Subject: Indoor telepresence robot for our site visits

Hello,

We look after offices, museums and clinics by contract and build our own field equipment. We need a telepresence robot: it drives about a building, maps rooms, shows a caller's face on a screen and sends back video. We want 15 a year.

It must be no wider than 375 mm, turn on the spot within a 470 mm circle, stand no taller than 1.2 m and weigh at most 20 kg. The camera belongs 0.85 to 1.1 m up. The head should turn 80 degrees each way and nod 10. The screen should be 5.5 inches or more.

Floors are dry and level, with 1:12 ramps and 13 mm door sills bevelled 1:2, crossed forwards and in reverse. We need at least 0.35 m/s and two hours at 90 W average from a 24 V pack, to suit our chargers.

The public is around it, children included. A 15 N push at 1 m height must not overturn it. If its front touches someone it must stop, pressing with no more than 40 N. It must not go down stairs, and small fingers must not reach the tyres or get caught at the neck. The stop button, for the keyed 22 mm hole of IEC 60947-5-1, must halt wheels and head but leave the call running.

It carries our computer (116 x 100 x 36 mm, VESA 75) and our round laser scanner (76 mm across, 41 high), which needs to see at least 240 degrees of the room. Technicians must be able to change a wheel on site with hand tools.

Parts should cost under 5,000 euros a robot, with no more than 2,000 euros of tooling for the whole series. Our workshop welds, turns, mills, saws and folds; regular suppliers cast, mould, print in plastic and metal, cut sheet, extrude, plate and assemble boards.

Regards,
Equipment manager

**Design reasoning**

**What a 375 mm width does to a one-metre robot**

The push sets the stance: 15 N at 1 m is 15 N m. At the full 20 kg (196 N) the nearest tipping edge must lie 77 mm from the centre, and further out if the robot comes out lighter. A 1:12 ramp asks for 196 / 12 = 16 N of pull. The 13 mm sill is the hard case for grip, in both directions.

Two driven wheels and one caster would be simplest. With the wheels 165 mm to each side and the caster 190 mm ahead, about all that the width and the circle allow, the nearest edge of that triangle is at best 75 mm out: 196 x 0.075 = 14.7 N, too little even at full weight. So the driven wheels go on the centre line, 260 mm apart, with a caster 115 mm ahead and another behind.

**Wheels that stay down on a sill**

With four feet and a rigid axle, a front caster on a 13 mm sill lifts the frame at the axle by half of that, 6.5 mm, and the drive wheels hang. The axle must move. A trailing arm is the usual answer, but the drive's pull then changes the wheel load: 44 N of pull, 60 mm under the pivot of a 100 mm arm, shifts 26 N, on in one direction and off in the other. We need both directions.

Instead the whole axle slides on four upright 10 mm posts in ball bushes, 9 mm down and 14 up. Four springs, each squeezed from 102 to 67 mm at about 0.26 N/mm, add 36 N. The axle's own weight, about 5.2 kg with its ballast, makes that 87 N on the tyres. At a friction of 0.5 this pulls 44 N, against the ramp's 16.

The cradle that carries the motors is bent from 4 mm steel, since weight here becomes grip. Two 110 mm lengths of 30 x 15 mm steel bar are screwed onto it as ballast, 0.76 kg together.

**Catching the lean**

With a caster's wheel swivelled inward, 101 mm from the centre, the diamond of wheels and casters has its nearest edge 80 mm out. At an estimated 19.0 kg and with a rigid axle it would start to lean there at 186 x 0.080 = 14.9 N. On the sprung axle it is sooner: the wheels carry 87 N and the casters the other 99, so under a push fore or aft a caster lifts at 99 x 0.101 = 10.0 N. A body at the full 375 mm would bring wheels and casters only 17 mm further out and that to 99 x 0.118 = 11.7 N, so instead a printed crescent runs round each caster, 4 mm above the floor. The tipping edge then runs from the tyre to the crescent's corner, 122 mm out. The crescents' 20 degree ramps also lift the frame at a sill, so that a caster meets only the last 4 mm. The base plate is 4 mm steel, to put weight low down.

**More motor than the tyres can use**

Each wheel has a 24 V, 60 W gearmotor giving 7 N m at 60 rpm. On a 125 mm wheel that is 0.39 m/s. The ramp needs 16 x 0.0625 / 2 = 0.5 N m a wheel, and the tyres slip at 44 x 0.0625 / 2 = 1.4 N m, long before the motor strains. The gearhead's bearings carry the wheel directly, which saves a separate axle. With all 196 N on one wheel, 10 mm outside the start of the keyway, the 10 mm shaft sees 1,960 / 80 = 25 MPa in bending; the motor's 15 N m peak adds 15,000 / 178 = 84 MPa in shear, 148 MPa combined, against some 300 at yield. The gearhead's radial rating must still be checked.

**Shins, stairs and fingers**

The front bumper slides 30 mm on four rods. Its two springs push with 10 N at rest and 27 N at full stroke. Switches held closed at rest open after 1 mm, so a broken lead also stops the robot. At a friction of 0.5 the tyres alone stop it in 0.39² / (2 x 2.3) = 33 mm, more than the 29 mm of stroke left; the springs' push, 16 N on average, brings that to about 24 mm. That leaves 13 ms for switch, controller and drivers to react; if it is too short, the top speed must drop towards 0.35 m/s. A slippery floor would let the bumper run to its end, so with anything in the scanner's view within 0.5 m ahead the controller must hold 0.2 m/s, a limit that isn't in the model yet. From that the springs alone stop even 20 kg in 0.2² x 20 / (2 x 16) = 25 mm.

Infrared sensors look for the floor 74 mm ahead of the front caster's tread. At the back they look only 22 mm beyond the rear caster's tread, so reversing is held to 0.1 m/s.

A guard closes each tyre in from above and at both ends. The surround ends 20 mm above the floor, which would let a child's finger in, so a skirt of 3 mm rubber strip is glued round each half. It hangs 16 mm lower and leaves 4. In the head, a curved shield backs the slot through which the neck's shaft passes.

**A neck with the cables inside**

A servo standing on the pan axis would fill the one place where leads can twist without wrapping. So the pan servo sits 48 mm behind it and drives a hollow shaft through two equal gears, module 1.5 with 32 teeth. The 20 mm bore passes a USB-A plug. At the servo's 6 N m stall the teeth carry 6 / 0.024 = 250 N, or 250 / (12 x 1.5 x 0.36) = 39 MPa in the acetal gear, under its yield of some 65 for a brief stall. Two 6805 bearings sit 38.8 mm apart; the 15 N push loads the upper one with about 80 N, little beside its static rating of over 2,500.

For tilt, even if the whole 0.9 kg head sat at the screen's face, 59 mm from the axis, it would need 0.9 x 9.81 x 0.059 = 0.52 N m. The servo is rated for 2. The bowl is a sphere about the tilt axis, so the gap at the neck stays 1.5 mm as it nods.

**A skeleton from the saw, a skin from the printer**

Moulding the shells would spend the tooling money many times over: the lower skirt alone is 340 mm across and 360 high over its pegs. A spun metal skirt needs a former, and its pegs, hatch ledge and screw seats would have to be added. Sintered nylon needs no tools and prints those details in, so all shells are PA12, mostly with 3 mm walls.

They carry little. Sawn 20 x 20 aluminium extrusion makes the frame, and two 539 mm masts carry the head. The 15 N push bends them at the foot with 15 x 0.756 = 11.3 N m, about 9 MPa over two sections of some 650 mm³ each. Plates are laser-cut, brackets also bent, and round pieces turned from bar. Servos, bushes, casters, gearmotors and drivers are catalogue items.

The scanner sits inside the body behind a ring of 16 posts. The posts hide 34 degrees and the four uprights 46; cables take a little more.

**Power, and what the red button cuts**

A 240 Wh pack lies on the lower deck over the motors, with the base board and motor drivers behind it in a closed box. The stop button drops the drive relay: wheels and head servos lose power and the drivers short the motor windings, while the computer stays on. The button faces up over the rear caster, so pressing it loads the floor and doesn't tip the robot. Four leads climb through the pan shaft; the fixed ones are tied to a comb between the masts.

**Building up, and getting back in**

Assembly goes upward: base plate, axle, guards and wheels, window ring, lower deck, frame, scanner, upper deck, masts, skirts, torso, pan unit, head. For a wheel, two screws from below free half of the black surround, and the wheel's five screws lie open. A hatch in the skirt's back uncovers the computer's plugs and the mast foot's four screws, so the tower lifts off whole.

**Check against the brief**

- Width: met, 340 mm. Turning circle: met, 424 mm, swept by the bumper's lip. Height: met, about 1,073 mm with the head nodded forward.
- Mass: 19.0 kg by estimate, to be weighed. Of the 20 allowed, that leaves 1.0 kg for the cables, which the estimate leaves out, the contact edges, the brakes and the added floor sensors together.
- Camera: met, 954 to 999 mm over the tilt range. Head: met, 90 degrees each way and 15 of nod. Screen: met, 6.2 inches.
- Speed: met, 0.39 m/s. Running time: met on paper, 240 / 90 = 2.7 h at 24 V. Chargers: the buyer must say whether theirs suit a lithium-ion pack at 2 A.
- Ramp: met on pull; its foot needs up to 5.4 mm of axle drop and there are 9. At its top the floor rises as much between the casters, so the tyre skirts drag there by up to 5.4 - 4 = 1.4 mm. Sill: to be tested with the tyre skirts on, as they will drag there; without them we expect it to need a tyre friction of 0.5. That is all the grip counted on, so to cover the skirts' drag the tyres must grip better.
- Push: met on paper by a thin margin, and to be tested. Allowing 20 mm for the lean, 186 x 0.102 = 19 N on the diagonal. Straight sideways the sprung tyre takes only 87 N and the crescents' corners, 91 mm out, the rest: 87 x 0.130 + 99 x 0.091 - 186 x 0.020 = 16.6 N. Without the ballast it would be 80 x 0.130 + 99 x 0.091 - 179 x 0.020 = 15.8 N. Straight fore or aft it leans 5 degrees, until the axle hangs from its lower stop; even with the centre of mass at half height the crescent then holds 186 x (0.148 - 0.047) = 19 N, but the swing must be worked out too. A firm shove will overturn it.
- Front touch: missed at the sides, where a leg more than 97 mm from the middle meets the bare shell, and above the bumper's top, 108 mm up. On the bumper the springs press with 27 N at most, met; stopping inside the stroke is to be tested, and on a slippery floor anything that lies below the scanner's view can still push the bumper to its end. The back has no bumper. Soft contact edges that brake as the bumper does must cover the bare front and the back but leave the scanner's window and the rear panel free, their depth worked out for 40 N within the 375 mm width and the 470 mm circle.
- Stairs: missed at a slant, to be tested straight on. An edge met at under 17 degrees to the path reaches a tyre, 54 mm outside the front sensor and 175 behind, unseen, as does one at under 22 degrees in reverse; sensors must be added ahead of the tyres and behind them. Fingers at the neck: to be tested. Fingers at the tyres: the gap is met, 20 - 16 = 4 mm under the rubber skirts. They must yield at sills, yet not to a child's finger, which is to be tested.
- Stop button: met by the circuit on the level, missed on a ramp. There is no friction brake, so the robot may creep on a ramp. Each gearmotor needs a spring-applied brake, and a shorter body to make room for it. Keyed hole: met, 22.4 mm (22.3 to 22.7 allowed), keyway 3.3 (3.2 to 3.4).
- Scanner view: met, about 270 degrees.
- Computer and scanner: both fit, on VESA 75 holes and with 14 mm free above. Wheel change: met, with hand tools and blocks.
- Cost: not costed; the parts must be priced against 5,000 euros before release. Printed shells, laser-cut plates, sawn profile and catalogue drives serve it, and none needs a mould.

The crescents' 4 mm clearance is the price of the narrow stance: they will rub on sills and thick carpet, and are screwed on so that they can be replaced.

I haven't yet put the contact edges, brakes and added floor sensors into the model that follows, and I won't release it without all three.

design.py (build123d, millimetres) builds the pieces and their assembly, and ends with product, the parts list, where each made piece names the folder of its shop programs. Its other words: bodies: what moves as one, the first standing still; joins: how the copies of a body hold; joints: a tree, each at 0 in the pose drawn; lifted: off the floor for this move; stops: copies that meet at the end of a range; couples: gears, screws, belts and cables; followers: pushed along until they touch; rolls: how it runs on the floor; springs: their two ends; cables: drawn only; order: each copy with the way it comes from, and how far; show: about six seconds of the product at work; along: threaded on before the wire is fixed; in_place: wound, tied or threaded where it sits; yearly: how many are made in a year; spec: the ratings, loads, sizes and flows of such a product; drives: what moves each axis. Part 1 of 4:

FILE: design.py
"""Indoor telepresence robot: two driven wheels on a sprung axle, a sprung bumper, and a head that pans and tilts. It faces -y."""

import functools
import math

from build123d import *


WALL = 3
LAP_PLAY, HOOP_PLAY, CUP_PLAY = 0.3, 1, 1.5  # at spigots, between ring and skirt, between head and neck
BODY_R = 170
BAND_Z, WINDOW_Z, WINDOW_TOP, HOOP_H = 74, 155, 230, 8
SURROUND_R, SURROUND_Z, SURROUND_TOP = 160, 20, BAND_Z - 1
TYRE_SKIRT, TYRE_SKIRT_Z, TYRE_SKIRT_ANGLE = (30, 3), 4, 48  # rubber strip round the surround, that far to the front and rear of each wheel
NOTCH_W, NOTCH_TOP = 188, 117
WIDE_POST_W, WIDE_POST_ANGLES = 10, (30, 90, 150)  # from the front, to both sides
THIN_POST_W, THIN_POST_ANGLES = 4, (10, 70, 110, 130, 170)
POST_RIB = (2, 3.5)  # behind each post
SKIRT_Z, SEAM_Z, SKIRT_TOP = WINDOW_TOP + 3, 580, 692  # the gap takes up the scatter of five shells
SKIRT_R = BODY_R - 0.2  # to stay inside the printer's room
KNEE_Z, KNEE_R = 274, 25
LOWER_FLARE = [(SKIRT_R, KNEE_Z), (152, 320), (134, 366), (118, 413), (106, 457), (93, 515), (81.5, SEAM_Z)]  # radius, height
UPPER_FLARE = [LOWER_FLARE[-1], (76, 632), (74, SKIRT_TOP)]
SHOULDER_R, SEAM_EDGE = 16, 0.6
TORSO_TOP = 836
TORSO_ROWS = [  # height, half width, half depth, fullness
    (SKIRT_TOP, 55, 55, 2.1), (698, 61, 65, 2.3), (708, 69, 76, 2.5), (721, 76, 84, 2.7), (738, 81, 87, 2.8), (760, 87, 87.5, 2.85),
    (790, 97, 88, 2.9), (806, 102, 88, 2.9), (817, 104, 88, 2.9), (827, 100, 86, 2.8), (833, 93, 83, 2.6), (TORSO_TOP, 86, 81, 2.4)]
CAP_SEAM_FRONT, CAP_SEAM_SIDE = 808, 797
SOCKET_D, SOCKET_Z, SOCKET_X = 62, 759, 55
CHEST_W, CHEST_H, CHEST_Z, CHEST_BACK, CHEST_WALL = 36, 30, 809, -52, 2.5
CHEST_REVEAL, CHEST_HOLE, CHEST_HOLE_AT = -77, 7, (-58, 799)
LOUVRES, LOUVRE_Z, LOUVRE_PITCH, LOUVRE_W = 6, 744, 8, 60
CAP_SCREW_X, CAP_SCREW_Y, CAP_SCREW_Z = 84, 40, 820
NECK_TOP = 886
NECK_FLARE = [(80, TORSO_TOP), (65, 850), (55, 866), (55.5, 876), (60, NECK_TOP)]
HEAD_Z, HEAD_R, HEAD_FLAT = 982, 113, 90
BROW_H, RIM_H, RIM_R = 15, 34, 10  # the bowl's top: level in front, parallel to the screen behind
GROOVE_R, BAND_R, GROOVE_X, GROOVE_END, DISC_BLEND = (52, 66), 72, 82, -9, 2.5
SIDE_HOLE_D, SIDE_HOLE_AT = 11, (13, -18)
LENS_Y, LENS_Z, LENS_W, LENS_H, SCOOP_BLEND = -88, -6, 30, 22, 4
BROW_CORE = (48, 7)  # width and height of the solid stretch over the lens
SCREEN_SLOPE, BEZEL_TOP = 23, 59
BEZEL_W, BEZEL_L, BEZEL_BOW, BEZEL_CROWN = 166, 134, 3, 2.5
SCREEN_W, SCREEN_L, SCREEN_OFFSET = 136, 79, 12
BEZEL_SCREW_X, BEZEL_SCREW_Y, BEZEL_SEAT = 75, 59, 46
EAR_W, EAR_OFFSET, EAR_X, EAR_LOW, EAR_TOP, EAR_BLEND = 50, 41, 106, 12, 54, 4
EAR_SCREW_R, EAR_SCREW_ANGLES = 59, (-5, -17)
BUMPER_Z, LIP_TOP, BUMPER_TOP = 25, 52, 108
BUMPER_R, LIP_R, BUMPER_W, LIP_W, LIP_END = (164, 177), 212, 174, 194, -140
ROD_X, ROD_Z = 75, (58, 98)

# ---- Chassis
PLATE_T, DECK_T = 4, 3
PLATE_Z, PLATE_R, PLATE_EDGE = 19, 156, 0.5  # PLATE_EDGE: the chamfer round both faces
WHEEL_BAY_X, WHEEL_BAY_L, CASTER_BAY_W = 114, 130, 60
PLATE_TOP = PLATE_Z + PLATE_T
WHEEL_D, WHEEL_W, TRACK = 125, 26, 260
AXLE_Z = WHEEL_D / 2
AXLE_DROP, AXLE_RISE = 9, 14  # the axle slides on four upright posts, so that the drive's pull leaves the wheels' load as it is
MOTOR_X, MOTOR_L, MOTOR_PCD, MOTOR_PILOT = 111, 108, 42, 32  # MOTOR_X: the gearhead's face
CRADLE_T, CRADLE_W, CRADLE_WINDOW, CRADLE_BRIDGE, CRADLE_EAR, CRADLE_SLOT = 4, 128, 52, 16, 7, 13
CRADLE_KNEE, CRADLE_H, CRADLE_CROWN = 16, 56, 44  # a side plate: upright to its knee, and that wide at its top
CRADLE_Z = PLATE_TOP + AXLE_DROP
CRADLE_TOP = CRADLE_Z + CRADLE_T
POST_D, POST_X, POST_WAY = 10, 94, 11
BALLAST, BALLAST_Y, BALLAST_HOLES, BALLAST_SEAT = (110, 30, 15), 49, 80, 8  # flat bars on the cradle, low enough to pass under the motors' plugs
SLIDER_D, SLIDER_L, SLIDER_FLANGE, SLIDER_HOLES, SLIDER_SINK = 19, 55, (25, 40, 6), 29, (7.5, 4)  # linear ball bush LMH10LUU
SHAFT_D, SHAFT_SHOULDER, KEY_W, KEY_L = 10, 7.5, 3, 16  # DIN 6885 key 3 x 3
HUB_D, HUB_FLANGE, HUB_L, HUB_SPIGOT, HUB_PCD, WHEEL_WEB = 44, 8, 20, 20, 32, 4
GUARD_X, GUARD_T, GUARD_GAP = 112, 2.5, 3.5  # the gap is what is left round the tyre when the axle is right up
COLUMN_R, COLUMN_ANGLES, COLUMN_TOP = 142, (40, 140, 220, 320), 80  # the wheel guards' columns, which carry the window ring
LUG_T, SURROUND_LUGS, SURROUND_LUG_H = 6, [(127, -77), (42, 143)], 10  # of the surround's left half
CASTER_Y, CASTER_D, CASTER_TRAIL, CASTER_TOP, CASTER_PLAY = 115, 50, 14, 68, 2.5
CASTER_ROOM = CASTER_TRAIL + CASTER_D / 2 + CASTER_PLAY
STEM_D, STEM_L, COLUMN_D = 8, 20, 25  # M8 caster stem
STAY_D, STAY_X, STAY_Y = 12, 44, -93  # the posts to which the front caster is stayed
CARRIER_X, CARRIER_W, CARRIER_T = 50, 24, 6
# Their ramps of 20 degrees also lift the frame at a sill, so that a caster meets no more than 4 of it: with 87 N on the wheels, a 13 mm bevelled sill
# takes a friction of 0.5, forward and in reverse, and the axle works between 7.5 down and 13 up.
SOLE_Z, SOLE_Y, SOLE_R, SOLE_W = 4, 30, 118, 8  # SOLE_Y, RUNNER_Y: the centres of the arcs
RUNNER_Z, RUNNER_Y, RUNNER_R, RUNNER_FLANK = 14, 50, 125, 5
RUNNER_END, RUNNER_RAMP, RUNNER_SEAT, RUNNER_SCREW = 78, 27, 13, (61, 136)
BUMPER_TRAVEL, BLOCK_Y, BLOCK_L, BLOCK_W = 30, -103, 30, 20  # braked from 0.39 m/s, the robot stops in 20 to 35
BLOCK_BACK, BLOCK_SCREWS = BLOCK_Y + BLOCK_L, (6, 24)  # screws: from the block's front
BUSH_D, BUSH_FLANGE, BUSH_HOLES = 12, (18, 28, 5), 20  # linear ball bush LMH6LUU
BOSS_Y, BOSS_D = BLOCK_Y - BUSH_FLANGE[2] - BUMPER_TRAVEL, 12
ROD_D, ROD_SEAT, ROD_SCREW_Y, TAIL_W = 6, 13, -155, 10
ROD_L = BLOCK_BACK - BOSS_Y + ROD_SEAT
SPRING_POCKET = 24
BUMPER_SPRING = dict(wire=0.8, outer=10, active_coils=16, free_length=76, fitted_length=BLOCK_Y + SPRING_POCKET - BOSS_Y)
SWITCH_Z, SWITCH_T, SWITCH_L, SWITCH_H, SWITCH_SCREWS = 78, 10, 27, 16, (4, 12)
SWITCH_STROKE = (-2, 3)  # the plunger's travel from where the tail plate holds it

# ---- Frame of 20 x 20 extrusion with a 6 mm slot and an M5 core
BAR, SLOT_W, SLOT_LIP, SLOT_ROOM, CORE_W, CORE_HOLE, END_THREAD = 20, 6.2, 1.8, 11, 7.8, 4.2, 15
LOWER_DECK_Z, RAIL_SPACER = 112, (16, 15)  # the spacers lift the rails over the wheel guards
LOWER_DECK_TOP = LOWER_DECK_Z + DECK_T
RAIL_Z, RAIL_Y, RAIL_L, STUB_X = LOWER_DECK_TOP + RAIL_SPACER[1], 55, 260, 50
RAIL_TOP = RAIL_Z + BAR
UPRIGHT_X, UPRIGHT_L = (RAIL_L - BAR) / 2, 85
STUB_L, FRONT_RAIL_L = CASTER_Y - RAIL_Y - BAR, 2 * STUB_X + BAR
UPPER_DECK_Z = RAIL_TOP + UPRIGHT_L
UPPER_DECK_TOP, UPPER_DECK_R = UPPER_DECK_Z + DECK_T, 160
POST_L, SEAT_FLANGE = LOWER_DECK_Z - PLATE_TOP, (26, 3)
SPRING_Z, SPRING_TOP = CRADLE_TOP + SLIDER_FLANGE[2], LOWER_DECK_Z - SEAT_FLANGE[1]
AXLE_SPRING = dict(wire=1.5, outer=24, active_coils=15, free_length=102, fitted_length=SPRING_TOP - SPRING_Z)  # the four add 36 N to the wheels' load
FOOT, FOOT_SCREWS = (160, 76, 6), (140, 56)  # the plate under the masts
FOOT_TOP = UPPER_DECK_TOP + FOOT[2]
MAST_X, MAST_L = 38, 539
COMB, COMB_Z, TIE_X, TIE_ROOM = (96, 14, 5), 704, 12, 5  # the bar to which the fixed cables are tied
CORNER_L, CORNER_T, CORNER_HOLE = 28, 4.5, 18
TOP_PLATE_Z = FOOT_TOP + MAST_L
TOP_PLATE_TOP = TOP_PLATE_Z + PLATE_T

# ---- Electrics
BATTERY, FOAM_T, PAD_T = (210, 76, 55), 3, 2  # foam as cut, and squeezed
STRAP_X, STRAP_W, STRAP_T = 72, 20, 1.2
LOWER_DECK_W, LOWER_DECK_FRONT, LOWER_DECK_R = 220, -70, 161
TAB_X, TAB_W, TAB_H, TAB_RELIEF = BATTERY[0] / 2 + 1, 40, 22, 4  # the tabs at the pack's ends
RISER_TOP, RISER_X, RISER_FOOT, SCANNER_D, SCANNER_H, SCANNER_PCD = 180, 30, 5, 76, 41, 56
BOARD, BOARD_Y, BOARD_HOLES, BOARD_LIFT = (104, 74, 1.6), 106, (96, 66), 9
BOARD_Z = LOWER_DECK_TOP + BOARD_LIFT
PLUGS = {"battery": (-43, -19), "switch": (-39.4, 13), "charger": (-37, 31), "computer": (-26, 32), "right drive": (-31, -30), "left drive": (-20, -30),  # on the base board
         "servos": (-9, -30), "stop": (4.25, 32.5), "reset": (13.3, 33), "right signal": (8, -29), "left signal": (33, -29), "right bumper": (20, -18.5), "left bumper": (29, -12.5),
         "usb": (52, 17), "front right floor": (46.5, -14), "front left floor": (46.5, -22.7), "rear right floor": (11.8, 5.4), "rear left floor": (11.8, -3.3)}
DRIVER, DRIVER_AT, DRIVER_HOLES = (48, 40, 22), (82, 90), 36
LOWER_WAY, LOWER_WAY_D = (68, 125), 24  # on both sides
BOX_W, BOX_FRONT, BOX_R, BOX_CORNER, BOX_T, BOX_TOP = 219, 65.5, 160, 6, 2.5, 172  # the box round board and drivers
BOX_COLUMN_ANGLES, BOX_BOSS_X, BOX_BOSS_D, LID_T, LID_EAVES = (50, 90, 130), 55, 9, 3, 2
BOX_NOTCHES = {"servos": (1, 82, 4.5), "computer": (1, 89, 4), "usb": (1, 96, 4), "stop": (-1, 89, 3)}  # side, y and diameter of the cables that leave it under the lid
BATTERY_LEAD, NOTCH_PLAY, FUSE_AT, FUSE_WAY_D = 3.6, 0.4, (-43, -1.5), 32  # FUSE_AT: the blade fuse, on the board
CLIFF, CLIFF_LENS, CLIFF_HOLES, CLIFF_LEAD = (28, 9, 6), (12, 7, 4), 21, 2.5  # the sensors that look at the floor
FRONT_CLIFF, FRONT_CLIFF_WAY, REAR_CLIFF_R, REAR_CLIFF_ANGLE = (76, -175, 30), (64, 43.5), 147, 33  # in the bumper's lip, 74 ahead of the caster's tread; on the base plate
COMPUTER, COMPUTER_Y, VESA = (116, 100, 36), 92, 75  # VESA 75, M4
USB_PLUG = (20, 16, 8)
PORTS = {"supply": (1, -38, 18), "scanner": (1, -16, 14), "board": (1, -4, 26), "video": (-1, -34, 26), "display": (-1, -12, 26), "camera": (-1, 10, 26),  # side, y, z
         "adapter": (-1, -34, 12), "speaker": (-1, 10, 12)}
CONVERTER, CONVERTER_AT, CONVERTER_HOLES = (64, 54, 24), (42, -112), 48
ADAPTER, ADAPTER_AT, ADAPTER_HOLES, ADAPTER_SOCKETS = (44, 50, 16), (-108, 5), 32, (22, 24)
AIR_SPOTS, AIR_D = [(0, COMPUTER_Y), (112, 0), (0, -62)], 34
UPPER_WAY, UPPER_WAY_D = (112, 82), 28
STOP_SOCKET_AT = (-112, 82)
PANEL_Z, PANEL_X, PANEL_SIZE, PANEL_T, SWITCH_THREAD, SOCKET_THREAD = 97, (-22, 4, 26), (76, 32), 6, 20, 12  # main switch, reset button, charge socket
BARREL_L, PANEL_BODY, STOP_BODY = 14, 20, 38
STOP_Z, STOP_Y, STOP_THREAD = 805, 108, 22  # the button faces up, over the rear caster, so that the floor takes the push
STOP_HOLE, STOP_KEYWAY, STOP_SCREWS = 22.4, (3.3, 24.3), 42  # keyed 22 mm panel hole of IEC 60947-5-1
POD_L, POD_D, POD_Z, POD_TOP, POD_ROOT, POD_WAY = 54, 38, 745, STOP_Z - DECK_T, 85, 785
SPEAKER, SPEAKER_Y, SPEAKER_HOLES, SPEAKER_PLUG = (60, 20, 40), -62, 44, (19, 35)

# ---- Fastenings of the shells
SKIRT_SCREW_R, SKIRT_FLANGE, SKIRT_SPIGOT_R = 73, 4, 67
WAIST_WAY, WAIST_SCREWS, WAIST_PEG_Y, FLOOR_T = (102, 44), (60, 70), 42, 4
TOP_PLATE, TORSO_SCREWS, SERVO_WAY, SERVO_WAY_D = (134, 144), (112, 100), (-37, 48), 18
NECK_SPIGOT_R, NECK_SCREW_R = 50, 58
PEG_D, PEG_R, PEG_ANGLES, PEG_HOLE, PEG_LUG_Z = 8, 148, (15, 165, 225, 315), 12, UPPER_DECK_TOP + 8  # the skirt's pegs slide in rubber grommets
HATCH_Z, HATCH_W, HATCH_LEDGE, HATCH_PLAY = (310, 423), (160, 124), 7, 0.4  # at the back: bottom and top
HATCH_SCREW_ANGLE, HATCH_LEAN = 26, 20

# ---- Head drives
SERVO, SERVO_NOSE = (61, 40, 34), 13
SERVO_HOLES = [(x, y) for x in (20, 42) for y in (-15, 15)]
HORN_D, HORN_T, HORN_PCD, HORN_PILOT, HORN_ROOM = 26, 6, 18, 8, 30
MODULE, TEETH, GEAR_W, BACKLASH = 1.5, 32, 12, 0.15
GEAR_CENTRES = MODULE * TEETH
GEAR_Z, GEAR_HUB_D, GEAR_HUB_L = TOP_PLATE_TOP - HORN_T - 2 - GEAR_W, 41, 10
PAN_BORE, PAN_OUTER, PAN_BEARING_W, PAN_RACES = 25, 37, 7, (28.8, 33.2)  # bearing 6805
HOUSING_D, HOUSING_L, HOUSING_SPIGOT, HOUSING_FLOOR, HOUSING_WAY, HOUSING_PCD = 54, 50, 35, 4, 32, 45.5
END_PLAY = 0.2
SPACER_L = HOUSING_L - HOUSING_FLOOR - 2 * PAN_BEARING_W - END_PLAY
HOUSING_TOP = TOP_PLATE_TOP + HOUSING_L
PAN_STOP_ANGLE = 110  # from the front: the cross pin meets these screw heads at 95 degrees
PAN_SHAFT_Z, PAN_SHOULDER_D, PAN_WAY, PAN_FLANGE, PAN_PCD, PAN_SPIGOT = GEAR_Z - GEAR_HUB_L, 28.5, 20, (46, 6), 37, 25  # the way passes a USB-A plug
YOKE_SCREW_ANGLES = (65, 180, 295)  # uneven: the yoke goes on one way only
PAN_COLLAR, PAN_PIN_D, PAN_PIN_Z = (33, 11), 5, HOUSING_TOP + DECK_T + 3
PAN_PIN_HOLE = PAN_PIN_D - 0.03
HEAD_SLOT = (86, PAN_BORE + 3)
SHIELD_R, SHIELD_ANGLE, SHIELD_W = HEAD_R - WALL - 0.8, 42, 74  # the shield backs the slot where it comes out of the neck: 5.3 are left, less than a child's finger
SHIELD_WAY, SHIELD_POSTS = (48, 76), (62, 24)
YOKE_T, YOKE_W, YOKE_X, YOKE_DROP = 3, 44, 49, 64  # YOKE_X: inner face of a leg
CHEEK_X, CHEEK_DROP, CHEEK_END, CHEEK_SCREW = YOKE_X + HORN_T, 45, 77, (70, 14)
TILT_STOP_R, TILT_STOP, TILT_STOP_W = 27, 15, 9.2  # an M5 screw's head meets the slot's ends 0.7 degrees past the range
IDLER_D, IDLER_OUTER, IDLER_W = 8, 16, 5  # flanged bearing F688
IDLER_SEAT = IDLER_OUTER - 0.01  # M7
THIN_T = 2
CAMERA, CAMERA_HOLES, CAMERA_SHELF, CAMERA_SCREW = (36, 14, 30), 24, -27, (11, -56)
SMALL_PLUG = (12, 6, 10)
CAMERA_BACK = LENS_Y + WALL + 0.5 + CAMERA[1]
DISPLAY, CLAMP_X, CLAMP_SCREWS = (144, 87, 6), 48, 96
CLAMP_SEAT = BEZEL_TOP - WALL - DISPLAY[2] - PAD_T
EAR_PEGS, EAR_PEG_H = (28, 48), 44

CLEAR = {2: 2.4, 2.5: 2.9, 3: 3.4, 4: 4.5, 5: 5.5, 8: 8.5}  # clearance holes
PITCH = {2: 0.4, 2.5: 0.45, 3: 0.5, 4: 0.7, 5: 0.8, 8: 1.25}
TAP_DRILL = {3: 2.5, 4: 3.3, 5: 4.2, 8: 6.8}
SUNK_HEAD = 6.72  # ISO 10642 M3
CLINCH = {5: (6.4, 8.7)}  # self-clinching nuts: shank and body
INSERT_L = 6  # heat-set inserts: the hole is 1 over the thread and 2 deeper than the insert
SIDES = (-1, 1)
ON = (Align.CENTER, Align.CENTER, Align.MIN)
UNDER = (Align.CENTER, Align.CENTER, Align.MAX)
CUT = Mode.SUBTRACT
UP, DOWN, FRONT, BACK, LEFT, RIGHT = (0, 0, 1), (0, 0, -1), (0, -1, 0), (0, 1, 0), (1, 0, 0), (-1, 0, 0)
SCREEN = Plane.XY.rotated((SCREEN_SLOPE, 0, 0))  # through the head's centre, parallel to the screen


def polar(r, angle):
    return r * math.cos(math.radians(angle)), r * math.sin(math.radians(angle))


def circle_of(pcd, count, start=45):
    return [polar(pcd / 2, start + k * 360 / count) for k in range(count)]


def corners(width, depth, x=0, y=0):
    return [(x + i * width / 2, y + j * depth / 2) for i in SIDES for j in SIDES]


def facing(point, way=UP):
    """A place whose z axis points that way."""
    return Location(Plane(origin=point, z_dir=way))


def level(spots, z, way=UP):
    return [facing((x, y, z), way) for x, y in spots]


def plan_of(places):
    return [(place.position.X, place.position.Y) for place in places]


def holes(places, d, depth):
    """Flat-bottomed holes into the part being built, each down from its place."""
    with Locations(*places):
        Cylinder(d / 2, depth, align=UNDER, mode=CUT)


def bosses(places, d, height):
    with Locations(*places):
        Cylinder(d / 2, height, align=UNDER)


def insert_holes(places, thread):
    holes(places, thread + 1, INSERT_L + 2)


def drill_depth(thread, depth):
    return math.ceil(depth + 3 * PITCH[thread])


def tapped(places, thread, depth):
    """Blind tapped holes: the drill goes three pitches deeper, and leaves its point."""
    r, deep = TAP_DRILL[thread] / 2, drill_depth(thread, depth)
    holes(places, thread, depth)
    holes(places, 2 * r, deep)
    with Locations(*[place * Pos(0, 0, -deep) for place in places]):
        Cone(0, r, r / math.tan(math.radians(59)), align=UNDER, mode=CUT)


def turned(*points):
    """A section of (radius, z) corners, to revolve about z."""
    with BuildSketch(Plane.XZ) as section:
        with BuildLine():
            Polyline(*points, close=True)
        make_face()
    return section.sketch


def sector(radii, start, end):
    with BuildSketch() as s:
        with BuildLine():
            arcs = [CenterArc((0, 0), r, start, end - start) for r in radii]
            Line(arcs[0] @ 0, arcs[1] @ 0)
            Line(arcs[0] @ 1, arcs[1] @ 1)
        make_face()
    return s.sketch


# Screw places that two pieces share
COLUMNS = [polar(COLUMN_R, a) for a in COLUMN_ANGLES]
GUARD_SPOTS = [[(x, y) for x, y in COLUMNS if s * x > 0] for s in SIDES]
POSTS = corners(2 * POST_X, 2 * RAIL_Y)
UPRIGHTS = corners(2 * UPRIGHT_X, 2 * RAIL_Y)
MASTS = [(s * MAST_X, 0) for s in SIDES]
SLIDER_SPOTS = [(x, y + k * SLIDER_HOLES / 2) for x, y in POSTS for k in SIDES]
BALLAST_SPOTS = corners(BALLAST_HOLES, 2 * BALLAST_Y)
STAY_SPOTS = [(s * STAY_X, STAY_Y) for s in SIDES]
CARRIER_SPOTS = [(s * CARRIER_X, CASTER_Y) for s in SIDES]
SURROUND_SPOTS = [(s * x, y) for s in SIDES for x, y in SURROUND_LUGS]
RUNNER_SPOTS = corners(2 * RUNNER_SCREW[0], 2 * RUNNER_SCREW[1])
FRONT_CLIFFS = [Pos(s * FRONT_CLIFF[0], *FRONT_CLIFF[1:]) for s in SIDES]
REAR_CLIFFS = [Rot(0, 0, -s * REAR_CLIFF_ANGLE) * Pos(0, REAR_CLIFF_R, PLATE_TOP) for s in SIDES]
FRONT_CLIFF_SEATS, REAR_CLIFF_SEATS = [[at * facing((k * CLIFF_HOLES / 2, 0, CLIFF[2]), way) for at in places for k in SIDES] for places, way in ((FRONT_CLIFFS, DOWN), (REAR_CLIFFS, UP))]
BLOCK_SPOTS = [(s * ROD_X, BLOCK_Y + y) for s in SIDES for y in BLOCK_SCREWS]
RODS = [(s * ROD_X, z) for s in SIDES for z in ROD_Z]
BUSH_SEATS = [facing((s * ROD_X, BLOCK_Y, ROD_Z[0] + k * BUSH_HOLES / 2), FRONT) for s in SIDES for k in SIDES]
SWITCH_X = ROD_X - (BLOCK_W + SWITCH_T) / 2
RISER_SPOTS = corners(2 * RISER_X, 2 * RAIL_Y)
BOARD_SPOTS = corners(*BOARD_HOLES, y=BOARD_Y)
LOWER_WAYS = [(s * LOWER_WAY[0], LOWER_WAY[1]) for s in SIDES]
BOX_COLUMNS = [polar(BOX_R - BOX_CORNER, a) for a in BOX_COLUMN_ANGLES]
LID_SPOTS = BOX_COLUMNS + [(s * BOX_BOSS_X, BOX_FRONT + BOX_CORNER) for s in SIDES]
FUSE_WAY = (FUSE_AT[0], BOARD_Y + FUSE_AT[1])
DRIVER_SPOTS = [(s * DRIVER_AT[0] + k * DRIVER_HOLES / 2, DRIVER_AT[1]) for s in SIDES for k in SIDES]
CONVERTER_SPOTS = [(s * CONVERTER_AT[0] + k * CONVERTER_HOLES / 2, CONVERTER_AT[1]) for s in SIDES for k in SIDES]
COMPUTER_SPOTS = corners(VESA, VESA, y=COMPUTER_Y)
ADAPTER_SPOTS = [(ADAPTER_AT[0] + k * ADAPTER_HOLES / 2, ADAPTER_AT[1]) for k in SIDES]
CORNER_SPOTS = corners(2 * MAST_X, BAR + 2 * CORNER_HOLE)
FOOT_SPOTS = corners(*FOOT_SCREWS)
SKIRT_SPOTS = circle_of(2 * SKIRT_SCREW_R, 4)
PEGS = [polar(PEG_R, a) for a in PEG_ANGLES]
HATCH_SEATS = [Rot(0, 0, s * HATCH_SCREW_ANGLE) * Pos(0, r, z) * Rot(HATCH_LEAN - 90, 0, 0) * Pos(0, 0, -WALL - 1) for r, z in LOWER_FLARE[1:4:2] for s in SIDES]
STOP_SPOTS = [(s * STOP_SCREWS / 2, STOP_Y) for s in SIDES]
NECK_SPOTS = circle_of(2 * NECK_SCREW_R, 3, 90)
SPEAKER_SPOTS = [(s * SPEAKER_HOLES / 2, SPEAKER_Y) for s in SIDES]
PAN_SERVO_SPOTS = [(x, GEAR_CENTRES + y) for x, y in SERVO_HOLES]
HOUSING_SPOTS = circle_of(HOUSING_PCD, 4)
RETAINER_SPOTS = [polar(HOUSING_PCD / 2, a - 90) for a in (0, -PAN_STOP_ANGLE, PAN_STOP_ANGLE)]
YOKE_SPOTS = [polar(PAN_PCD / 2, a) for a in YOKE_SCREW_ANGLES]
SHIELD_SPOTS = corners(*SHIELD_POSTS)[:2]  # the other two posts only bear on the yoke
CAP_SEATS = [facing((i * CAP_SCREW_X, j * CAP_SCREW_Y, CAP_SCREW_Z), (0, j, 0)) for i in SIDES for j in SIDES]
# and, from the head's centre
CHEEK_SEATS = level(corners(2 * CHEEK_SCREW[0], 2 * CHEEK_SCREW[1]), -CHEEK_DROP)
CAMERA_SEATS = level([(s * CAMERA_SCREW[0], CAMERA_SCREW[1]) for s in SIDES], CAMERA_SHELF)
BEZEL_SEATS = [SCREEN.location * Pos(x, y, BEZEL_SEAT) for x, y in corners(2 * BEZEL_SCREW_X, 2 * BEZEL_SCREW_Y)]
CLAMP_SEATS = [SCREEN.location * p for p in level(corners(2 * CLAMP_X, CLAMP_SCREWS, y=SCREEN_OFFSET), CLAMP_SEAT, DOWN)]
EAR_SEATS = [facing((s * GROOVE_X, *polar(EAR_SCREW_R, a)), (s, 0, 0)) for s in SIDES for a in EAR_SCREW_ANGLES]


# ================================================================ Printed shells of the body, at their heights above the floor
@functools.cache
def make_left_surround():
    """The halves meet at the back, and draw off sideways under the band to uncover the wheels"""
    inner = SURROUND_R - WALL
    with BuildPart() as p:
        revolve(turned((inner, SURROUND_Z), (SURROUND_R - 1, SURROUND_Z), (SURROUND_R, SURROUND_Z + 1), (SURROUND_R, SURROUND_TOP), (inner, SURROUND_TOP)), Axis.Z)
        split(bisect_by=Plane.YZ.offset(LAP_PLAY))
        with Locations((0, -SURROUND_R, 0)):
            Box(NOTCH_W, SURROUND_R, SURROUND_TOP + 1, align=ON, mode=CUT)
            Box(LIP_W + 4, SURROUND_R, LIP_TOP + 2, align=ON, mode=CUT)  # way for the bumper's lip
        with BuildSketch(Plane.XY.offset(PLATE_TOP)):  # lugs
            for x, y in SURROUND_LUGS:
                with Locations(Pos(x, y) * Rot(0, 0, math.degrees(math.atan2(y, x)))):
                    Circle(6)
                    Rectangle(inner + 1 - math.hypot(x, y), 12, align=(Align.MIN, Align.CENTER))
        extrude(amount=SURROUND_LUG_H)
        insert_holes(level(SURROUND_LUGS, PLATE_TOP, DOWN), 4)
    return p.part


def make_right_surround():
    with BuildPart() as p:
        add(mirror(make_left_surround(), Plane.YZ, mode=Mode.PRIVATE))
    return p.part


def make_window_ring():
    inner = BODY_R - WALL
    hoop = inner - HOOP_PLAY
    with BuildPart() as p:
        revolve(turned((inner, BAND_Z), (BODY_R, BAND_Z), (BODY_R, WINDOW_TOP), (hoop, WINDOW_TOP), (hoop, WINDOW_TOP + HOOP_H - 1), (hoop - 1, WINDOW_TOP + HOOP_H),
                       (hoop - WALL, WINDOW_TOP + HOOP_H), (hoop - WALL, WINDOW_TOP), (inner, WINDOW_TOP - 8)), Axis.Z)
        with BuildSketch(Plane.XY.offset(WINDOW_Z)):  # the scanner's window, less its posts
            Circle(BODY_R + 5)
            Circle(BODY_R - 15, mode=CUT)
            for width, angles in ((WIDE_POST_W, WIDE_POST_ANGLES), (THIN_POST_W, THIN_POST_ANGLES)):
                with Locations(*[Rot(0, 0, s * a) * Pos(0, -BODY_R) for s in SIDES for a in angles]):
                    Rectangle(width, 40, mode=CUT)
        extrude(amount=WINDOW_TOP - WINDOW_Z, mode=CUT)
        with BuildSketch(Plane.XY.offset(WINDOW_Z - HOOP_H)):  # ribs
            with Locations(*[Rot(0, 0, s * a) * Pos(0, -inner - 0.5) for s in SIDES for a in WIDE_POST_ANGLES + THIN_POST_ANGLES]):
                Rectangle(POST_RIB[0], POST_RIB[1] + 0.5, align=(Align.CENTER, Align.MIN))
        extrude(amount=WINDOW_TOP - WINDOW_Z + HOOP_H)
        with Locations((0, -BODY_R, 0)):
            Box(NOTCH_W, BODY_R, NOTCH_TOP, align=ON, mode=CUT)
        with BuildSketch(Plane.XY.offset(COLUMN_TOP)):  # lugs
            for a in COLUMN_ANGLES:
                with Locations(Rot(0, 0, a) * Pos(COLUMN_R, 0)):
                    Circle(8)
                    Rectangle(inner + 1 - COLUMN_R, 16, align=(Align.MIN, Align.CENTER))
        extrude(amount=LUG_T)
        holes(level(COLUMNS, COLUMN_TOP + LUG_T), CLEAR[4] + 0.5, LUG_T)
        with Locations((0, BODY_R - 1 - PANEL_T / 2, PANEL_Z)):  # flat panel for main switch, reset button and charge socket
            Box(PANEL_SIZE[0], PANEL_T, PANEL_SIZE[1])
        with Locations((0, BODY_R + 1, PANEL_Z)):
            Box(PANEL_SIZE[0], 4, PANEL_SIZE[1], mode=CUT)
        for x, thread in zip(PANEL_X, (SWITCH_THREAD, SOCKET_THREAD, SOCKET_THREAD)):
            holes([facing((x, BODY_R, PANEL_Z), BACK)], thread + 0.4, PANEL_T + 2)
    return p.part


def inside_of(flare):
    """The same flare, a wall's thickness further in."""
    near = [(flare[max(k - 1, 0)], flare[min(k + 1, len(flare) - 1)]) for k in range(len(flare))]
    return [(r - WALL * math.hypot(1, (b[0] - a[0]) / (b[1] - a[1])), z) for (r, z), (a, b) in zip(flare, near)]


LOWER_ROOM = [(BODY_R - WALL, KNEE_Z), *inside_of(LOWER_FLARE)[1:-1], (LOWER_FLARE[-1][0] - WALL + 0.6, SEAM_Z - SKIRT_FLANGE)]


@functools.cache
def lower_skirt_wall():
    seam_r, spigot = LOWER_FLARE[-1][0], SKIRT_SPIGOT_R - LAP_PLAY
    with BuildPart() as p:
        with BuildSketch(Plane.XZ) as section:
            with BuildLine():
                Polyline(LOWER_ROOM[0], (BODY_R - WALL, SKIRT_Z), (SKIRT_R, SKIRT_Z), LOWER_FLARE[0])
                flare = Spline(*LOWER_FLARE[:-1], (seam_r, SEAM_Z - SEAM_EDGE))
                Polyline(flare @ 1, (seam_r - SEAM_EDGE, SEAM_Z), (spigot, SEAM_Z), (spigot, SEAM_Z + 5), (spigot - 1, SEAM_Z + 6), (spigot - WALL, SEAM_Z + 6), (spigot - WALL, SEAM_Z - SKIRT_FLANGE), LOWER_ROOM[-1])
                Spline(*LOWER_ROOM)
            make_face()
            fillet(section.vertices().filter_by(lambda v: abs(v.Y - KNEE_Z) < 0.01), KNEE_R)
        revolve(axis=Axis.Z)
    return p.part


def hatch_outline(grow, corner):
    with BuildSketch(Plane.XZ) as s:
        (low, high), (wide, narrow) = (HATCH_Z[0] - grow, HATCH_Z[1] + grow), [w / 2 + grow for w in HATCH_W]
        Polygon((-wide, low), (wide, low), (narrow, high), (-narrow, high), align=None)
        fillet(s.vertices(), corner)
    return s.sketch


def hatch_layer(radii, grow):
    """What lies between two distances from the skirt's inner face, within the hatch's outline."""
    with BuildPart() as p:
        with BuildSketch(Plane.XZ):
            with BuildLine():
                faces = [Spline(*[(r + shift, z) for r, z in LOWER_ROOM]) for shift in radii]
                Line(faces[0] @ 0, faces[1] @ 0)
                Line(faces[0] @ 1, faces[1] @ 1)
            make_face()
        revolve(axis=Axis.Z)
        extrude(hatch_outline(grow, 6 + grow), BODY_R + 20, dir=BACK, mode=Mode.INTERSECT)
    return p.part


def make_lower_skirt():
    with BuildPart() as p:
        add(lower_skirt_wall())
        holes(level(SKIRT_SPOTS, SEAM_Z), CLEAR[3], SKIRT_FLANGE)
        add(hatch_layer((-WALL - HATCH_PLAY, WALL / 2), HATCH_LEDGE))  # ledge and opening of the service hatch
        add(hatch_layer((-HATCH_PLAY, 2 * WALL), 0), mode=CUT)
        extrude(hatch_outline(-HATCH_LEDGE, 24), BODY_R, dir=BACK, mode=CUT)
        bosses(HATCH_SEATS, 9, 10)
        holes([seat * Pos(0, 0, 2) for seat in HATCH_SEATS], 11, 2)
        insert_holes(HATCH_SEATS, 3)
        with BuildSketch(Plane.XY.offset(PEG_LUG_Z)):  # lugs and pegs that centre the foot on the upper deck
            for a in PEG_ANGLES:
                with Locations(Rot(0, 0, a) * Pos(PEG_R, 0)):
                    Circle(7)
                    Rectangle(BODY_R - WALL + 1 - PEG_R, 14, align=(Align.MIN, Align.CENTER))
        extrude(amount=LUG_T)
        bosses(level(PEGS, PEG_LUG_Z), PEG_D, PEG_LUG_Z - UPPER_DECK_Z + 5)
        with Locations(*level(PEGS, UPPER_DECK_Z - 5)):
            Cone(PEG_D / 4, PEG_D / 2, 4, align=UNDER)
    return p.part


def make_hatch_cover():
    """Over the computer's plugs and the screws of the mast foot"""
    with BuildPart() as p:
        add(lower_skirt_wall())
        extrude(hatch_outline(-HATCH_PLAY, 6 - HATCH_PLAY), BODY_R + 20, dir=BACK, mode=Mode.INTERSECT)
        seats = [seat * Pos(0, 0, WALL) for seat in HATCH_SEATS]
        bosses(seats, 9, WALL)
        holes([seat * Pos(0, 0, WALL) for seat in seats], 7, WALL)
        holes(seats, CLEAR[3] + 0.4, WALL)
    return p.part


def make_upper_skirt():
    seam_r = UPPER_FLARE[0][0]
    room = [(seam_r - WALL - 0.5, SEAM_Z + SKIRT_FLANGE), inside_of(UPPER_FLARE)[1], (UPPER_FLARE[-1][0] - WALL, SKIRT_TOP - FLOOR_T)]
    with BuildPart() as p:
        with BuildSketch(Plane.XZ) as section:
            with BuildLine():
                flare = Spline((seam_r, SEAM_Z + SEAM_EDGE), *UPPER_FLARE[1:])
                Polyline(UPPER_FLARE[-1], (0, SKIRT_TOP), (0, SKIRT_TOP - FLOOR_T), room[-1])
                Spline(*room)
                Polyline(room[0], (SKIRT_SPIGOT_R, SEAM_Z + SKIRT_FLANGE), (SKIRT_SPIGOT_R, SEAM_Z), (seam_r - SEAM_EDGE, SEAM_Z), flare @ 0)
            make_face()
            fillet(section.vertices().sort_by_distance((*UPPER_FLARE[-1], 0))[0], SHOULDER_R)
            fillet(section.vertices().sort_by_distance((*room[-1], 0))[0], SHOULDER_R - WALL)
        revolve(axis=Axis.Z)
        seam, waist = level(SKIRT_SPOTS, SEAM_Z, DOWN), level(corners(*WAIST_SCREWS), SKIRT_TOP)
        bosses(seam, 11.6, 10)
        insert_holes(seam, 3)
        bosses(waist, 12, 10)
        insert_holes(waist, 4)
        with BuildSketch(Plane.XY.offset(SKIRT_TOP)):  # way for masts and cables, and the torso's pegs
            RectangleRounded(*WAIST_WAY, 10)
            with Locations(*[(0, s * WAIST_PEG_Y) for s in SIDES]):
                Circle(3 + LAP_PLAY)
        extrude(amount=-FLOOR_T, mode=CUT)
    return p.part


def oval(z, a, b, n):
    """A level superellipse: n is 2 for an ellipse, 3 for a full section."""
    points = []
    for k in range(32):
        c, s = polar(1, 90 + k * 360 / 32)
        r = (abs(c) ** n + abs(s) ** n) ** (-1 / n)
        points.append((a * r * c, b * r * s, z))
    return Wire([Edge.make_spline(points, periodic=True, parameters=list(range(33)))])


@functools.cache
def torso_body(wall=0):
    """The torso's outer form, or that form a wall's thickness further in."""
    rows = []
    for k, (z, a, b, n) in enumerate(TORSO_ROWS):
        low, high = TORSO_ROWS[max(k - 1, 0)], TORSO_ROWS[min(k + 1, len(TORSO_ROWS) - 1)]
        lean = math.atan2((high[1] - low[1] + high[2] - low[2]) / 2, high[0] - low[0])
        rows.append((z + wall * math.sin(lean), a - wall * math.cos(lean), b - wall * math.cos(lean), n))
    return Solid.make_loft([oval(*row) for row in rows])


def torso_room():
    with BuildPart() as p:
        add(torso_body(WALL))
        with Locations((0, 0, SKIRT_TOP + FLOOR_T)):
            Box(300, 300, TORSO_TOP - WALL - SKIRT_TOP - FLOOR_T, align=ON, mode=Mode.INTERSECT)
    return p.part


def below_seam(lift=0):
    """All that lies under the arched seam between torso and cap."""
    reach = 110
    drop = (CAP_SEAM_FRONT - CAP_SEAM_SIDE) * (reach / 98) ** 2
    with BuildPart() as p:
        with BuildSketch(Plane.XZ.offset(-reach)):
            with BuildLine():
                arch = ThreePointArc((-reach, CAP_SEAM_FRONT - drop + lift), (0, CAP_SEAM_FRONT + lift), (reach, CAP_SEAM_FRONT - drop + lift))
                Polyline(arch @ 1, (reach, SEAM_Z), (-reach, SEAM_Z), arch @ 0)
            make_face()
        extrude(amount=2 * reach)
    return p.part


@functools.cache
def torso_shell():
    """Torso and cap as one hollow shell, with the shoulder sockets, a solid front for the chest opening and the line down each side."""
    with BuildPart() as room:
        add(torso_room())
        for s in SIDES:
            holes([facing((s * (SOCKET_X - WALL), 0, SOCKET_Z), (-s, 0, 0))], SOCKET_D + 2 * WALL, 60)
        extrude(chest_outline(CHEST_REVEAL, CHEST_WALL), 22, mode=CUT)
        for x, y in corners(*TORSO_SCREWS):  # columns under the top plate
            holes(level([(x, y)], TOP_PLATE_Z), 12, TOP_PLATE_Z - SKIRT_TOP)
            with Locations((x, y + math.copysign(24, y), TOP_PLATE_Z - 4)):
                Box(WALL, 40, TOP_PLATE_Z - SKIRT_TOP, align=UNDER, mode=CUT)
        for seat in CAP_SEATS:  # sleeves of the cap's screws
            holes([seat * Pos(0, 0, 40)], 13, 40 - LAP_PLAY)
    with BuildPart() as p:
        add(torso_body())
        holes([facing((s * SOCKET_X, 0, SOCKET_Z), (-s, 0, 0)) for s in SIDES], SOCKET_D, 60)
        fillet(p.edges(Select.LAST).filter_by(GeomType.BSPLINE).filter_by(lambda e: abs(e.center().X) > SOCKET_X + 5), 4)
        add(room.part, mode=CUT)
        for s in SIDES:
            holes([facing((s * (SOCKET_X + 18), SOCKET_D / 2 - 1, SOCKET_Z + 5), FRONT)], 3.4, 6)
            with BuildSketch(Plane.XZ.offset(-0.4)):
                with BuildLine():
                    line = Spline(*[(s * (a - 0.6), z) for z, a, b, n in TORSO_ROWS[1:-1]])
                    Polyline(line @ 1, (s * 120, (line @ 1).Y), (s * 120, (line @ 0).Y), line @ 0)
                make_face()
            extrude(amount=0.8, mode=CUT)
    return p.part


def chest_outline(y, grow=0):
    with BuildSketch(Plane.XZ.offset(-y)) as s:
        with Locations((0, CHEST_Z)):
            RectangleRounded(CHEST_W + 2 * grow, CHEST_H + 2 * grow, 1.5)
    return s.sketch


def stop_pod():
    """The seat of the stop button's plate, on the torso's back"""
    with BuildPart() as p:
        with BuildSketch(Plane.XY.offset(POD_Z)):
            with Locations((0, STOP_Y)):
                SlotOverall(POD_L, POD_D)
                Rectangle(POD_L, STOP_Y - POD_ROOT, align=(Align.CENTER, Align.MAX))
        extrude(amount=POD_TOP - POD_Z)
        fillet(p.edges().group_by(Axis.Z)[0].filter_by(lambda e: e.center().Y > POD_ROOT + 1), 2)
    return p.part


def make_torso():
    lip = (95.6, 84.6)  # half width and half depth of the lip that enters the cap
    ledge_z, n = 791, 2.9
    with BuildPart() as rim:
        extrude(Face(oval(ledge_z, lip[0] + 0.6, lip[1] + 1.9, n)), 30, dir=UP)
        add(below_seam(-1), mode=Mode.INTERSECT)
        extrude(Face(oval(ledge_z + 1, *lip, n)), 30, dir=UP)
        add(below_seam(4), mode=Mode.INTERSECT)
        extrude(Face(oval(ledge_z - 1, lip[0] - 4, lip[1] - 2.5, n)), 40, dir=UP, mode=CUT)
        with Locations((0, -88, CHEST_Z)):
            Box(CHEST_W + 6, 30, 50, mode=CUT)
    with BuildPart() as p:
        add(torso_shell())
        add(below_seam(), mode=Mode.INTERSECT)
        add(rim.part)
        for i in SIDES:  # lugs for the cap's screws
            for j in SIDES:
                with BuildSketch(Plane.XZ.offset(-j * CAP_SCREW_Y)):
                    with Locations((i * CAP_SCREW_X, CAP_SCREW_Z)):
                        Circle(5)
                        Rectangle(10, 40, align=(Align.CENTER, Align.MAX))
                    with Locations((i * (CAP_SCREW_X + 5), ledge_z + 3)):
                        Rectangle(8, 4)
                extrude(amount=j * 10)
        insert_holes(CAP_SEATS, 3)
        extrude(chest_outline(CHEST_BACK), 50, mode=CUT)
        with Locations(*[Pos(0, -86, LOUVRE_Z + k * LOUVRE_PITCH) * Rot(40, 0, 0) for k in range(LOUVRES)]):
            Box(LOUVRE_W, 16, 1.6, mode=CUT)
        insert_holes(level(corners(*TORSO_SCREWS), TOP_PLATE_Z), 4)
        add(stop_pod())
        holes(level([(0, STOP_Y)], POD_TOP), POD_D - 2 * WALL, POD_TOP - POD_Z - WALL)
        insert_holes(level(STOP_SPOTS, POD_TOP), 3)
        with Locations((0, STOP_Y, POD_Z + WALL)):
            Box(POD_D - 2 * WALL, STOP_Y - POD_ROOT + 10, POD_WAY - POD_Z - WALL, align=(Align.CENTER, Align.MAX, Align.MIN), mode=CUT)
        with BuildSketch(Plane.XY.offset(SKIRT_TOP)):
            RectangleRounded(*WAIST_WAY, 10)
            with Locations(*corners(*WAIST_SCREWS)):
                Circle(CLEAR[4] / 2 + 0.25)
        extrude(amount=FLOOR_T + 1, mode=CUT)
        with Locations(*[(0, s * WAIST_PEG_Y, SKIRT_TOP) for s in SIDES]):
            Cone(2.6, 3, FLOOR_T, align=UNDER)
    return p.part


def make_torso_cap():
    with BuildPart() as p:
        add(torso_shell())
        add(below_seam(0.5), mode=CUT)
        extrude(chest_outline(CHEST_BACK + CHEST_WALL, CHEST_WALL), CHEST_BACK + CHEST_WALL - CHEST_REVEAL - LAP_PLAY)  # the chest's pocket hangs from the cap
        with Locations((0, CHEST_REVEAL, CAP_SEAM_FRONT + 1)):
            Box(CHEST_W + CHEST_WALL, 2, CHEST_Z + CHEST_H / 2 + CHEST_WALL / 2 - CAP_SEAM_FRONT - 1, align=ON)
        extrude(chest_outline(CHEST_BACK), 50, mode=CUT)
        holes([facing((CHEST_W, *CHEST_HOLE_AT), LEFT)], CHEST_HOLE, 2 * CHEST_W)
        holes([seat * Pos(0, 0, 40) for seat in CAP_SEATS], 8, 34)
        holes([seat * Pos(0, 0, 6) for seat in CAP_SEATS], CLEAR[3], 6)
        holes(level([(0, 0)], TORSO_TOP), 2 * NECK_SPIGOT_R, WALL + 1)
        holes(level(NECK_SPOTS, TORSO_TOP), CLEAR[3], WALL + 1)
    return p.part


def make_neck():
    spigot, foot = NECK_SPIGOT_R - LAP_PLAY, TORSO_TOP + WALL
    room = [(72, foot), *inside_of(NECK_FLARE)[1:-1], (NECK_FLARE[-1][0] - 4, NECK_TOP)]
    with BuildPart() as p:
        with BuildSketch(Plane.XZ) as section:
            with BuildLine():
                Spline((NECK_FLARE[0][0], TORSO_TOP + 1), *NECK_FLARE[1:])
                Line(NECK_FLARE[-1], room[-1])
                Spline(*room)
                Polyline(room[0], (spigot - WALL, foot), (spigot - WALL, TORSO_TOP - WALL), (spigot - 0.8, TORSO_TOP - WALL), (spigot, TORSO_TOP - 2), (spigot, TORSO_TOP),
                         NECK_FLARE[0], (NECK_FLARE[0][0], TORSO_TOP + 1))
            make_face()
            with Locations((0, HEAD_Z)):  # the cup in which the head turns
                Circle(HEAD_R + CUP_PLAY, mode=CUT)
            fillet(section.vertices().sort_by(Axis.Y)[-1], 0.6)
        revolve(axis=Axis.Z)
        seats = level(NECK_SPOTS, TORSO_TOP, DOWN)
        bosses(seats, 9, 10)
        insert_holes(seats, 3)
    return p.part


def caster_room(y):
    """What a caster's wheel sweeps as it swivels, and some play."""
    r, middle = CASTER_D / 2 + CASTER_PLAY, CASTER_D / 2
    facet = r * math.tan(math.radians(22.5))
    with BuildPart() as p:
        revolve(turned((0, middle - r), (CASTER_TRAIL + facet, middle - r), (CASTER_ROOM, middle - facet), (CASTER_ROOM, middle + facet), (CASTER_TRAIL + facet, middle + r), (0, middle + r)), Axis.Z)
    return Pos(0, y) * p.part

def make_bumper():
    reach = LIP_R + 5
    with BuildPart() as p:
        with BuildSketch(Plane.XY.offset(BUMPER_Z)):  # lip
            Circle(LIP_R)
            Circle(BUMPER_R[0], mode=CUT)
            with Locations((0, LIP_END)):
                Rectangle(LIP_W, reach, align=(Align.CENTER, Align.MAX), mode=Mode.INTERSECT)
        extrude(amount=LIP_TOP - BUMPER_Z)
        fillet(p.edges().filter_by(Axis.Z).group_by(Axis.Y)[0], 2)
        with BuildSketch(Plane.XY.offset(LIP_TOP)):  # wall
            Circle(BUMPER_R[1])
            Circle(BUMPER_R[0], mode=CUT)
            Rectangle(BUMPER_W, reach, align=(Align.CENTER, Align.MAX), mode=Mode.INTERSECT)
        extrude(amount=BUMPER_TOP - LIP_TOP)
        with BuildSketch(Plane.XY.offset(BUMPER_Z)):  # ribbed hollow under the lip
            Circle(LIP_R - WALL)
            Circle(BUMPER_R[0] + WALL, mode=CUT)
            with Locations((0, LIP_END - WALL)):
                Rectangle(LIP_W - 2 * WALL, reach, align=(Align.CENTER, Align.MAX), mode=Mode.INTERSECT)
            with GridLocations(38, 0, 4, 1):
                Rectangle(WALL, 2 * reach, mode=CUT)
        extrude(amount=LIP_TOP - BUMPER_Z - WALL, mode=CUT)
        with BuildSketch(Plane.XY.offset(LIP_TOP + WALL)):  # hollow behind the wall
            Circle(BUMPER_R[1] - WALL)
            Rectangle(2 * SWITCH_X - 16, reach, align=(Align.CENTER, Align.MAX), mode=Mode.INTERSECT)
        extrude(amount=BUMPER_TOP - LIP_TOP - 2 * WALL, mode=CUT)
        add(caster_room(-CASTER_Y - BUMPER_TRAVEL), mode=CUT)  # at full stroke
        bosses(FRONT_CLIFF_SEATS, 9, LIP_TOP - 1 - FRONT_CLIFF[2] - CLIFF[2])  # seats of the cliff sensors, and ways for their plugs
        insert_holes(FRONT_CLIFF_SEATS, 3)
        holes([facing((s * FRONT_CLIFF_WAY[0], LIP_END, FRONT_CLIFF_WAY[1]), BACK) for s in SIDES], 10, 20)
        seats = [facing((x, BOSS_Y, z), BACK) for x, z in RODS]
        bosses(seats, BOSS_D, BOSS_Y - ROD_SCREW_Y + 1)
        holes(seats, ROD_D + 0.2, ROD_SEAT)
        holes(seats, CLEAR[3], 35)
        holes([facing((x, ROD_SCREW_Y, z), BACK) for x, z in RODS], 6.2, 10)
    return p.part


# ================================================================ Printed shells of the head, about its centre
def bowl_body(wall=0):
    """A sphere with a flat at each side, cut off under the screen, its edges rounded."""
    top, rim = BROW_H - wall, RIM_H - wall
    slope = math.radians(SCREEN_SLOPE)
    kink, reach = (top * math.cos(slope) - rim) / math.sin(slope), HEAD_R + 10
    with BuildPart() as p:
        with BuildSketch() as half:
            Circle(HEAD_R - wall)
            Rectangle(2 * (HEAD_FLAT - wall), reach, align=(Align.CENTER, Align.MIN), mode=Mode.INTERSECT)
            fillet(half.vertices().filter_by(lambda v: v.Y > 1 and abs(v.X) > 1), 16 - wall)
        revolve(axis=Axis.X)
        with BuildSketch(Plane.YZ) as above:
            Polygon((-reach, top), (kink, top), (reach, top + (reach - kink) * math.tan(slope)), (reach, reach), (-reach, reach), align=None)
            fillet(above.vertices().sort_by_distance((kink, top, 0))[0], 50 + wall)
        extrude(amount=reach, both=True, mode=CUT)
        crown = p.faces().filter_by(lambda f: abs(f.center().X) < 1 and f.center().Z > top - 1 and f.normal_at().Z > 0.85 and f.geom_type != GeomType.SPHERE)
        edges = [e for f in crown for e in f.edges()]
        fillet([e for e in edges if sum(e.is_same(o) for o in edges) == 1], RIM_R - wall)
    return p.part


def scoop(wall=0):
    """The funnel in front of the camera."""
    with BuildPart() as p:
        with BuildSketch(Plane.XZ.offset(-LENS_Y - wall)):
            with Locations((0, LENS_Z)):
                Ellipse(LENS_W / 2 + 4 + wall, LENS_H / 2 + 3 + wall)
        with BuildSketch(Plane.XZ.offset(HEAD_R + 3)):
            with Locations((0, LENS_Z - 5)):
                Ellipse(41 + 1.5 * wall, 26 + 1.3 * wall)
        loft()
    return p.part


def groove(grow=0):
    """The U round each side's disc, seen along x."""
    with BuildSketch() as s:
        add(sector((GROOVE_R[0] - grow, GROOVE_R[1] + grow), -180, 31 + grow))
        with Locations((0, GROOVE_END + grow)):
            Rectangle(HEAD_R, HEAD_R, align=(Align.MAX, Align.MIN), mode=CUT)
    return s.sketch


def make_head_bowl():
    with BuildPart() as room:
        add(bowl_body(WALL))
        add(scoop(WALL), mode=CUT)
        with Locations((0, LENS_Y + WALL, BROW_H)):  # the brow is solid behind its rounded edge
            Box(BROW_CORE[0], HEAD_R, BROW_CORE[1], align=(Align.CENTER, Align.MAX, Align.MAX), mode=CUT)
        for s in SIDES:
            extrude(Plane.YZ.offset(s * (GROOVE_X - WALL)) * groove(WALL), 20, dir=(s, 0, 0), mode=CUT)
            with Locations((s * (CHEEK_SCREW[0] + 10), 0, -CHEEK_DROP)):  # ledge for the cheek
                Box(34, YOKE_W, 10, align=UNDER, mode=CUT)
        holes(EAR_SEATS, 9, 10)
        holes(BEZEL_SEATS, 9, 22)
        with Locations((0, CAMERA_SCREW[1] + 7, CAMERA_SHELF)):  # shelf for the camera
            Box(2 * CAMERA_SCREW[0] + 12, 70, 4, align=(Align.CENTER, Align.MAX, Align.MAX), mode=CUT)
        holes(CAMERA_SEATS, 9, 10)
    with BuildPart() as p:
        add(bowl_body())
        add(scoop(), mode=CUT)
        fillet(p.edges(Select.LAST).filter_by(lambda e: e.center().Y < LENS_Y - 15), SCOOP_BLEND)
        for s in SIDES:  # raised U-shaped band
            with BuildSketch(Plane.XY.rotated((-GROOVE_END, 0, 0))):
                with Locations((s * (HEAD_FLAT - 5), -BAND_R + 4)):
                    RectangleRounded(9, 8, 2.5)
            revolve(axis=Axis.X, revolution_arc=180)
        add(room.part, mode=CUT)
        with BuildSketch(Plane.XZ.offset(-LENS_Y + 1)):
            with Locations((0, LENS_Z)):
                RectangleRounded(LENS_W, LENS_H, 8)
        extrude(amount=-WALL - 2, mode=CUT)
        for s in SIDES:
            extrude(Plane.YZ.offset(s * GROOVE_X) * groove(), 20, dir=(s, 0, 0), mode=CUT)
            holes([facing((s * HEAD_FLAT, *SIDE_HOLE_AT), (s, 0, 0))], SIDE_HOLE_D, WALL + 1)
        fillet(p.edges().filter_by(lambda e: abs(e.center().X) > HEAD_FLAT - 0.1 and all(abs(math.hypot((e @ t).Y, (e @ t).Z) - GROOVE_R[0]) < 0.01 for t in (0, 0.5, 1))), DISC_BLEND)
        with BuildSketch(SCREEN.offset(RIM_H - 6)):  # opening under the screen
            RectangleRounded(2 * CHEEK_END + 3, 2 * BEZEL_SCREW_Y, 4)
            with Locations(*corners(2 * BEZEL_SCREW_X, 2 * BEZEL_SCREW_Y)):
                Circle(9, mode=CUT)
        extrude(amount=30, mode=CUT)
        bosses(BEZEL_SEATS, 8.4, BEZEL_SEAT - RIM_H + 1)
        with BuildSketch(Plane.XY.offset(-HEAD_R)):  # slot for the pan shaft, and the way in for its flange
            SlotOverall(*HEAD_SLOT, rotation=90)
            Circle(PAN_FLANGE[0] / 2 + 1)
        extrude(amount=20, mode=CUT)
        insert_holes(CHEEK_SEATS + CAMERA_SEATS + BEZEL_SEATS + EAR_SEATS, 3)
    return p.part


def bezel_outline(inset=0):
    x, y = BEZEL_W / 2 - inset, BEZEL_L / 2 - inset
    with BuildSketch() as s:
        with BuildLine():
            for k in SIDES:
                ThreePointArc((-x, k * y), (0, k * (y + BEZEL_BOW)), (x, k * y))
                Line((k * x, -y), (k * x, y))
        make_face()
        fillet(s.vertices(), 4 - inset)
    return s.sketch
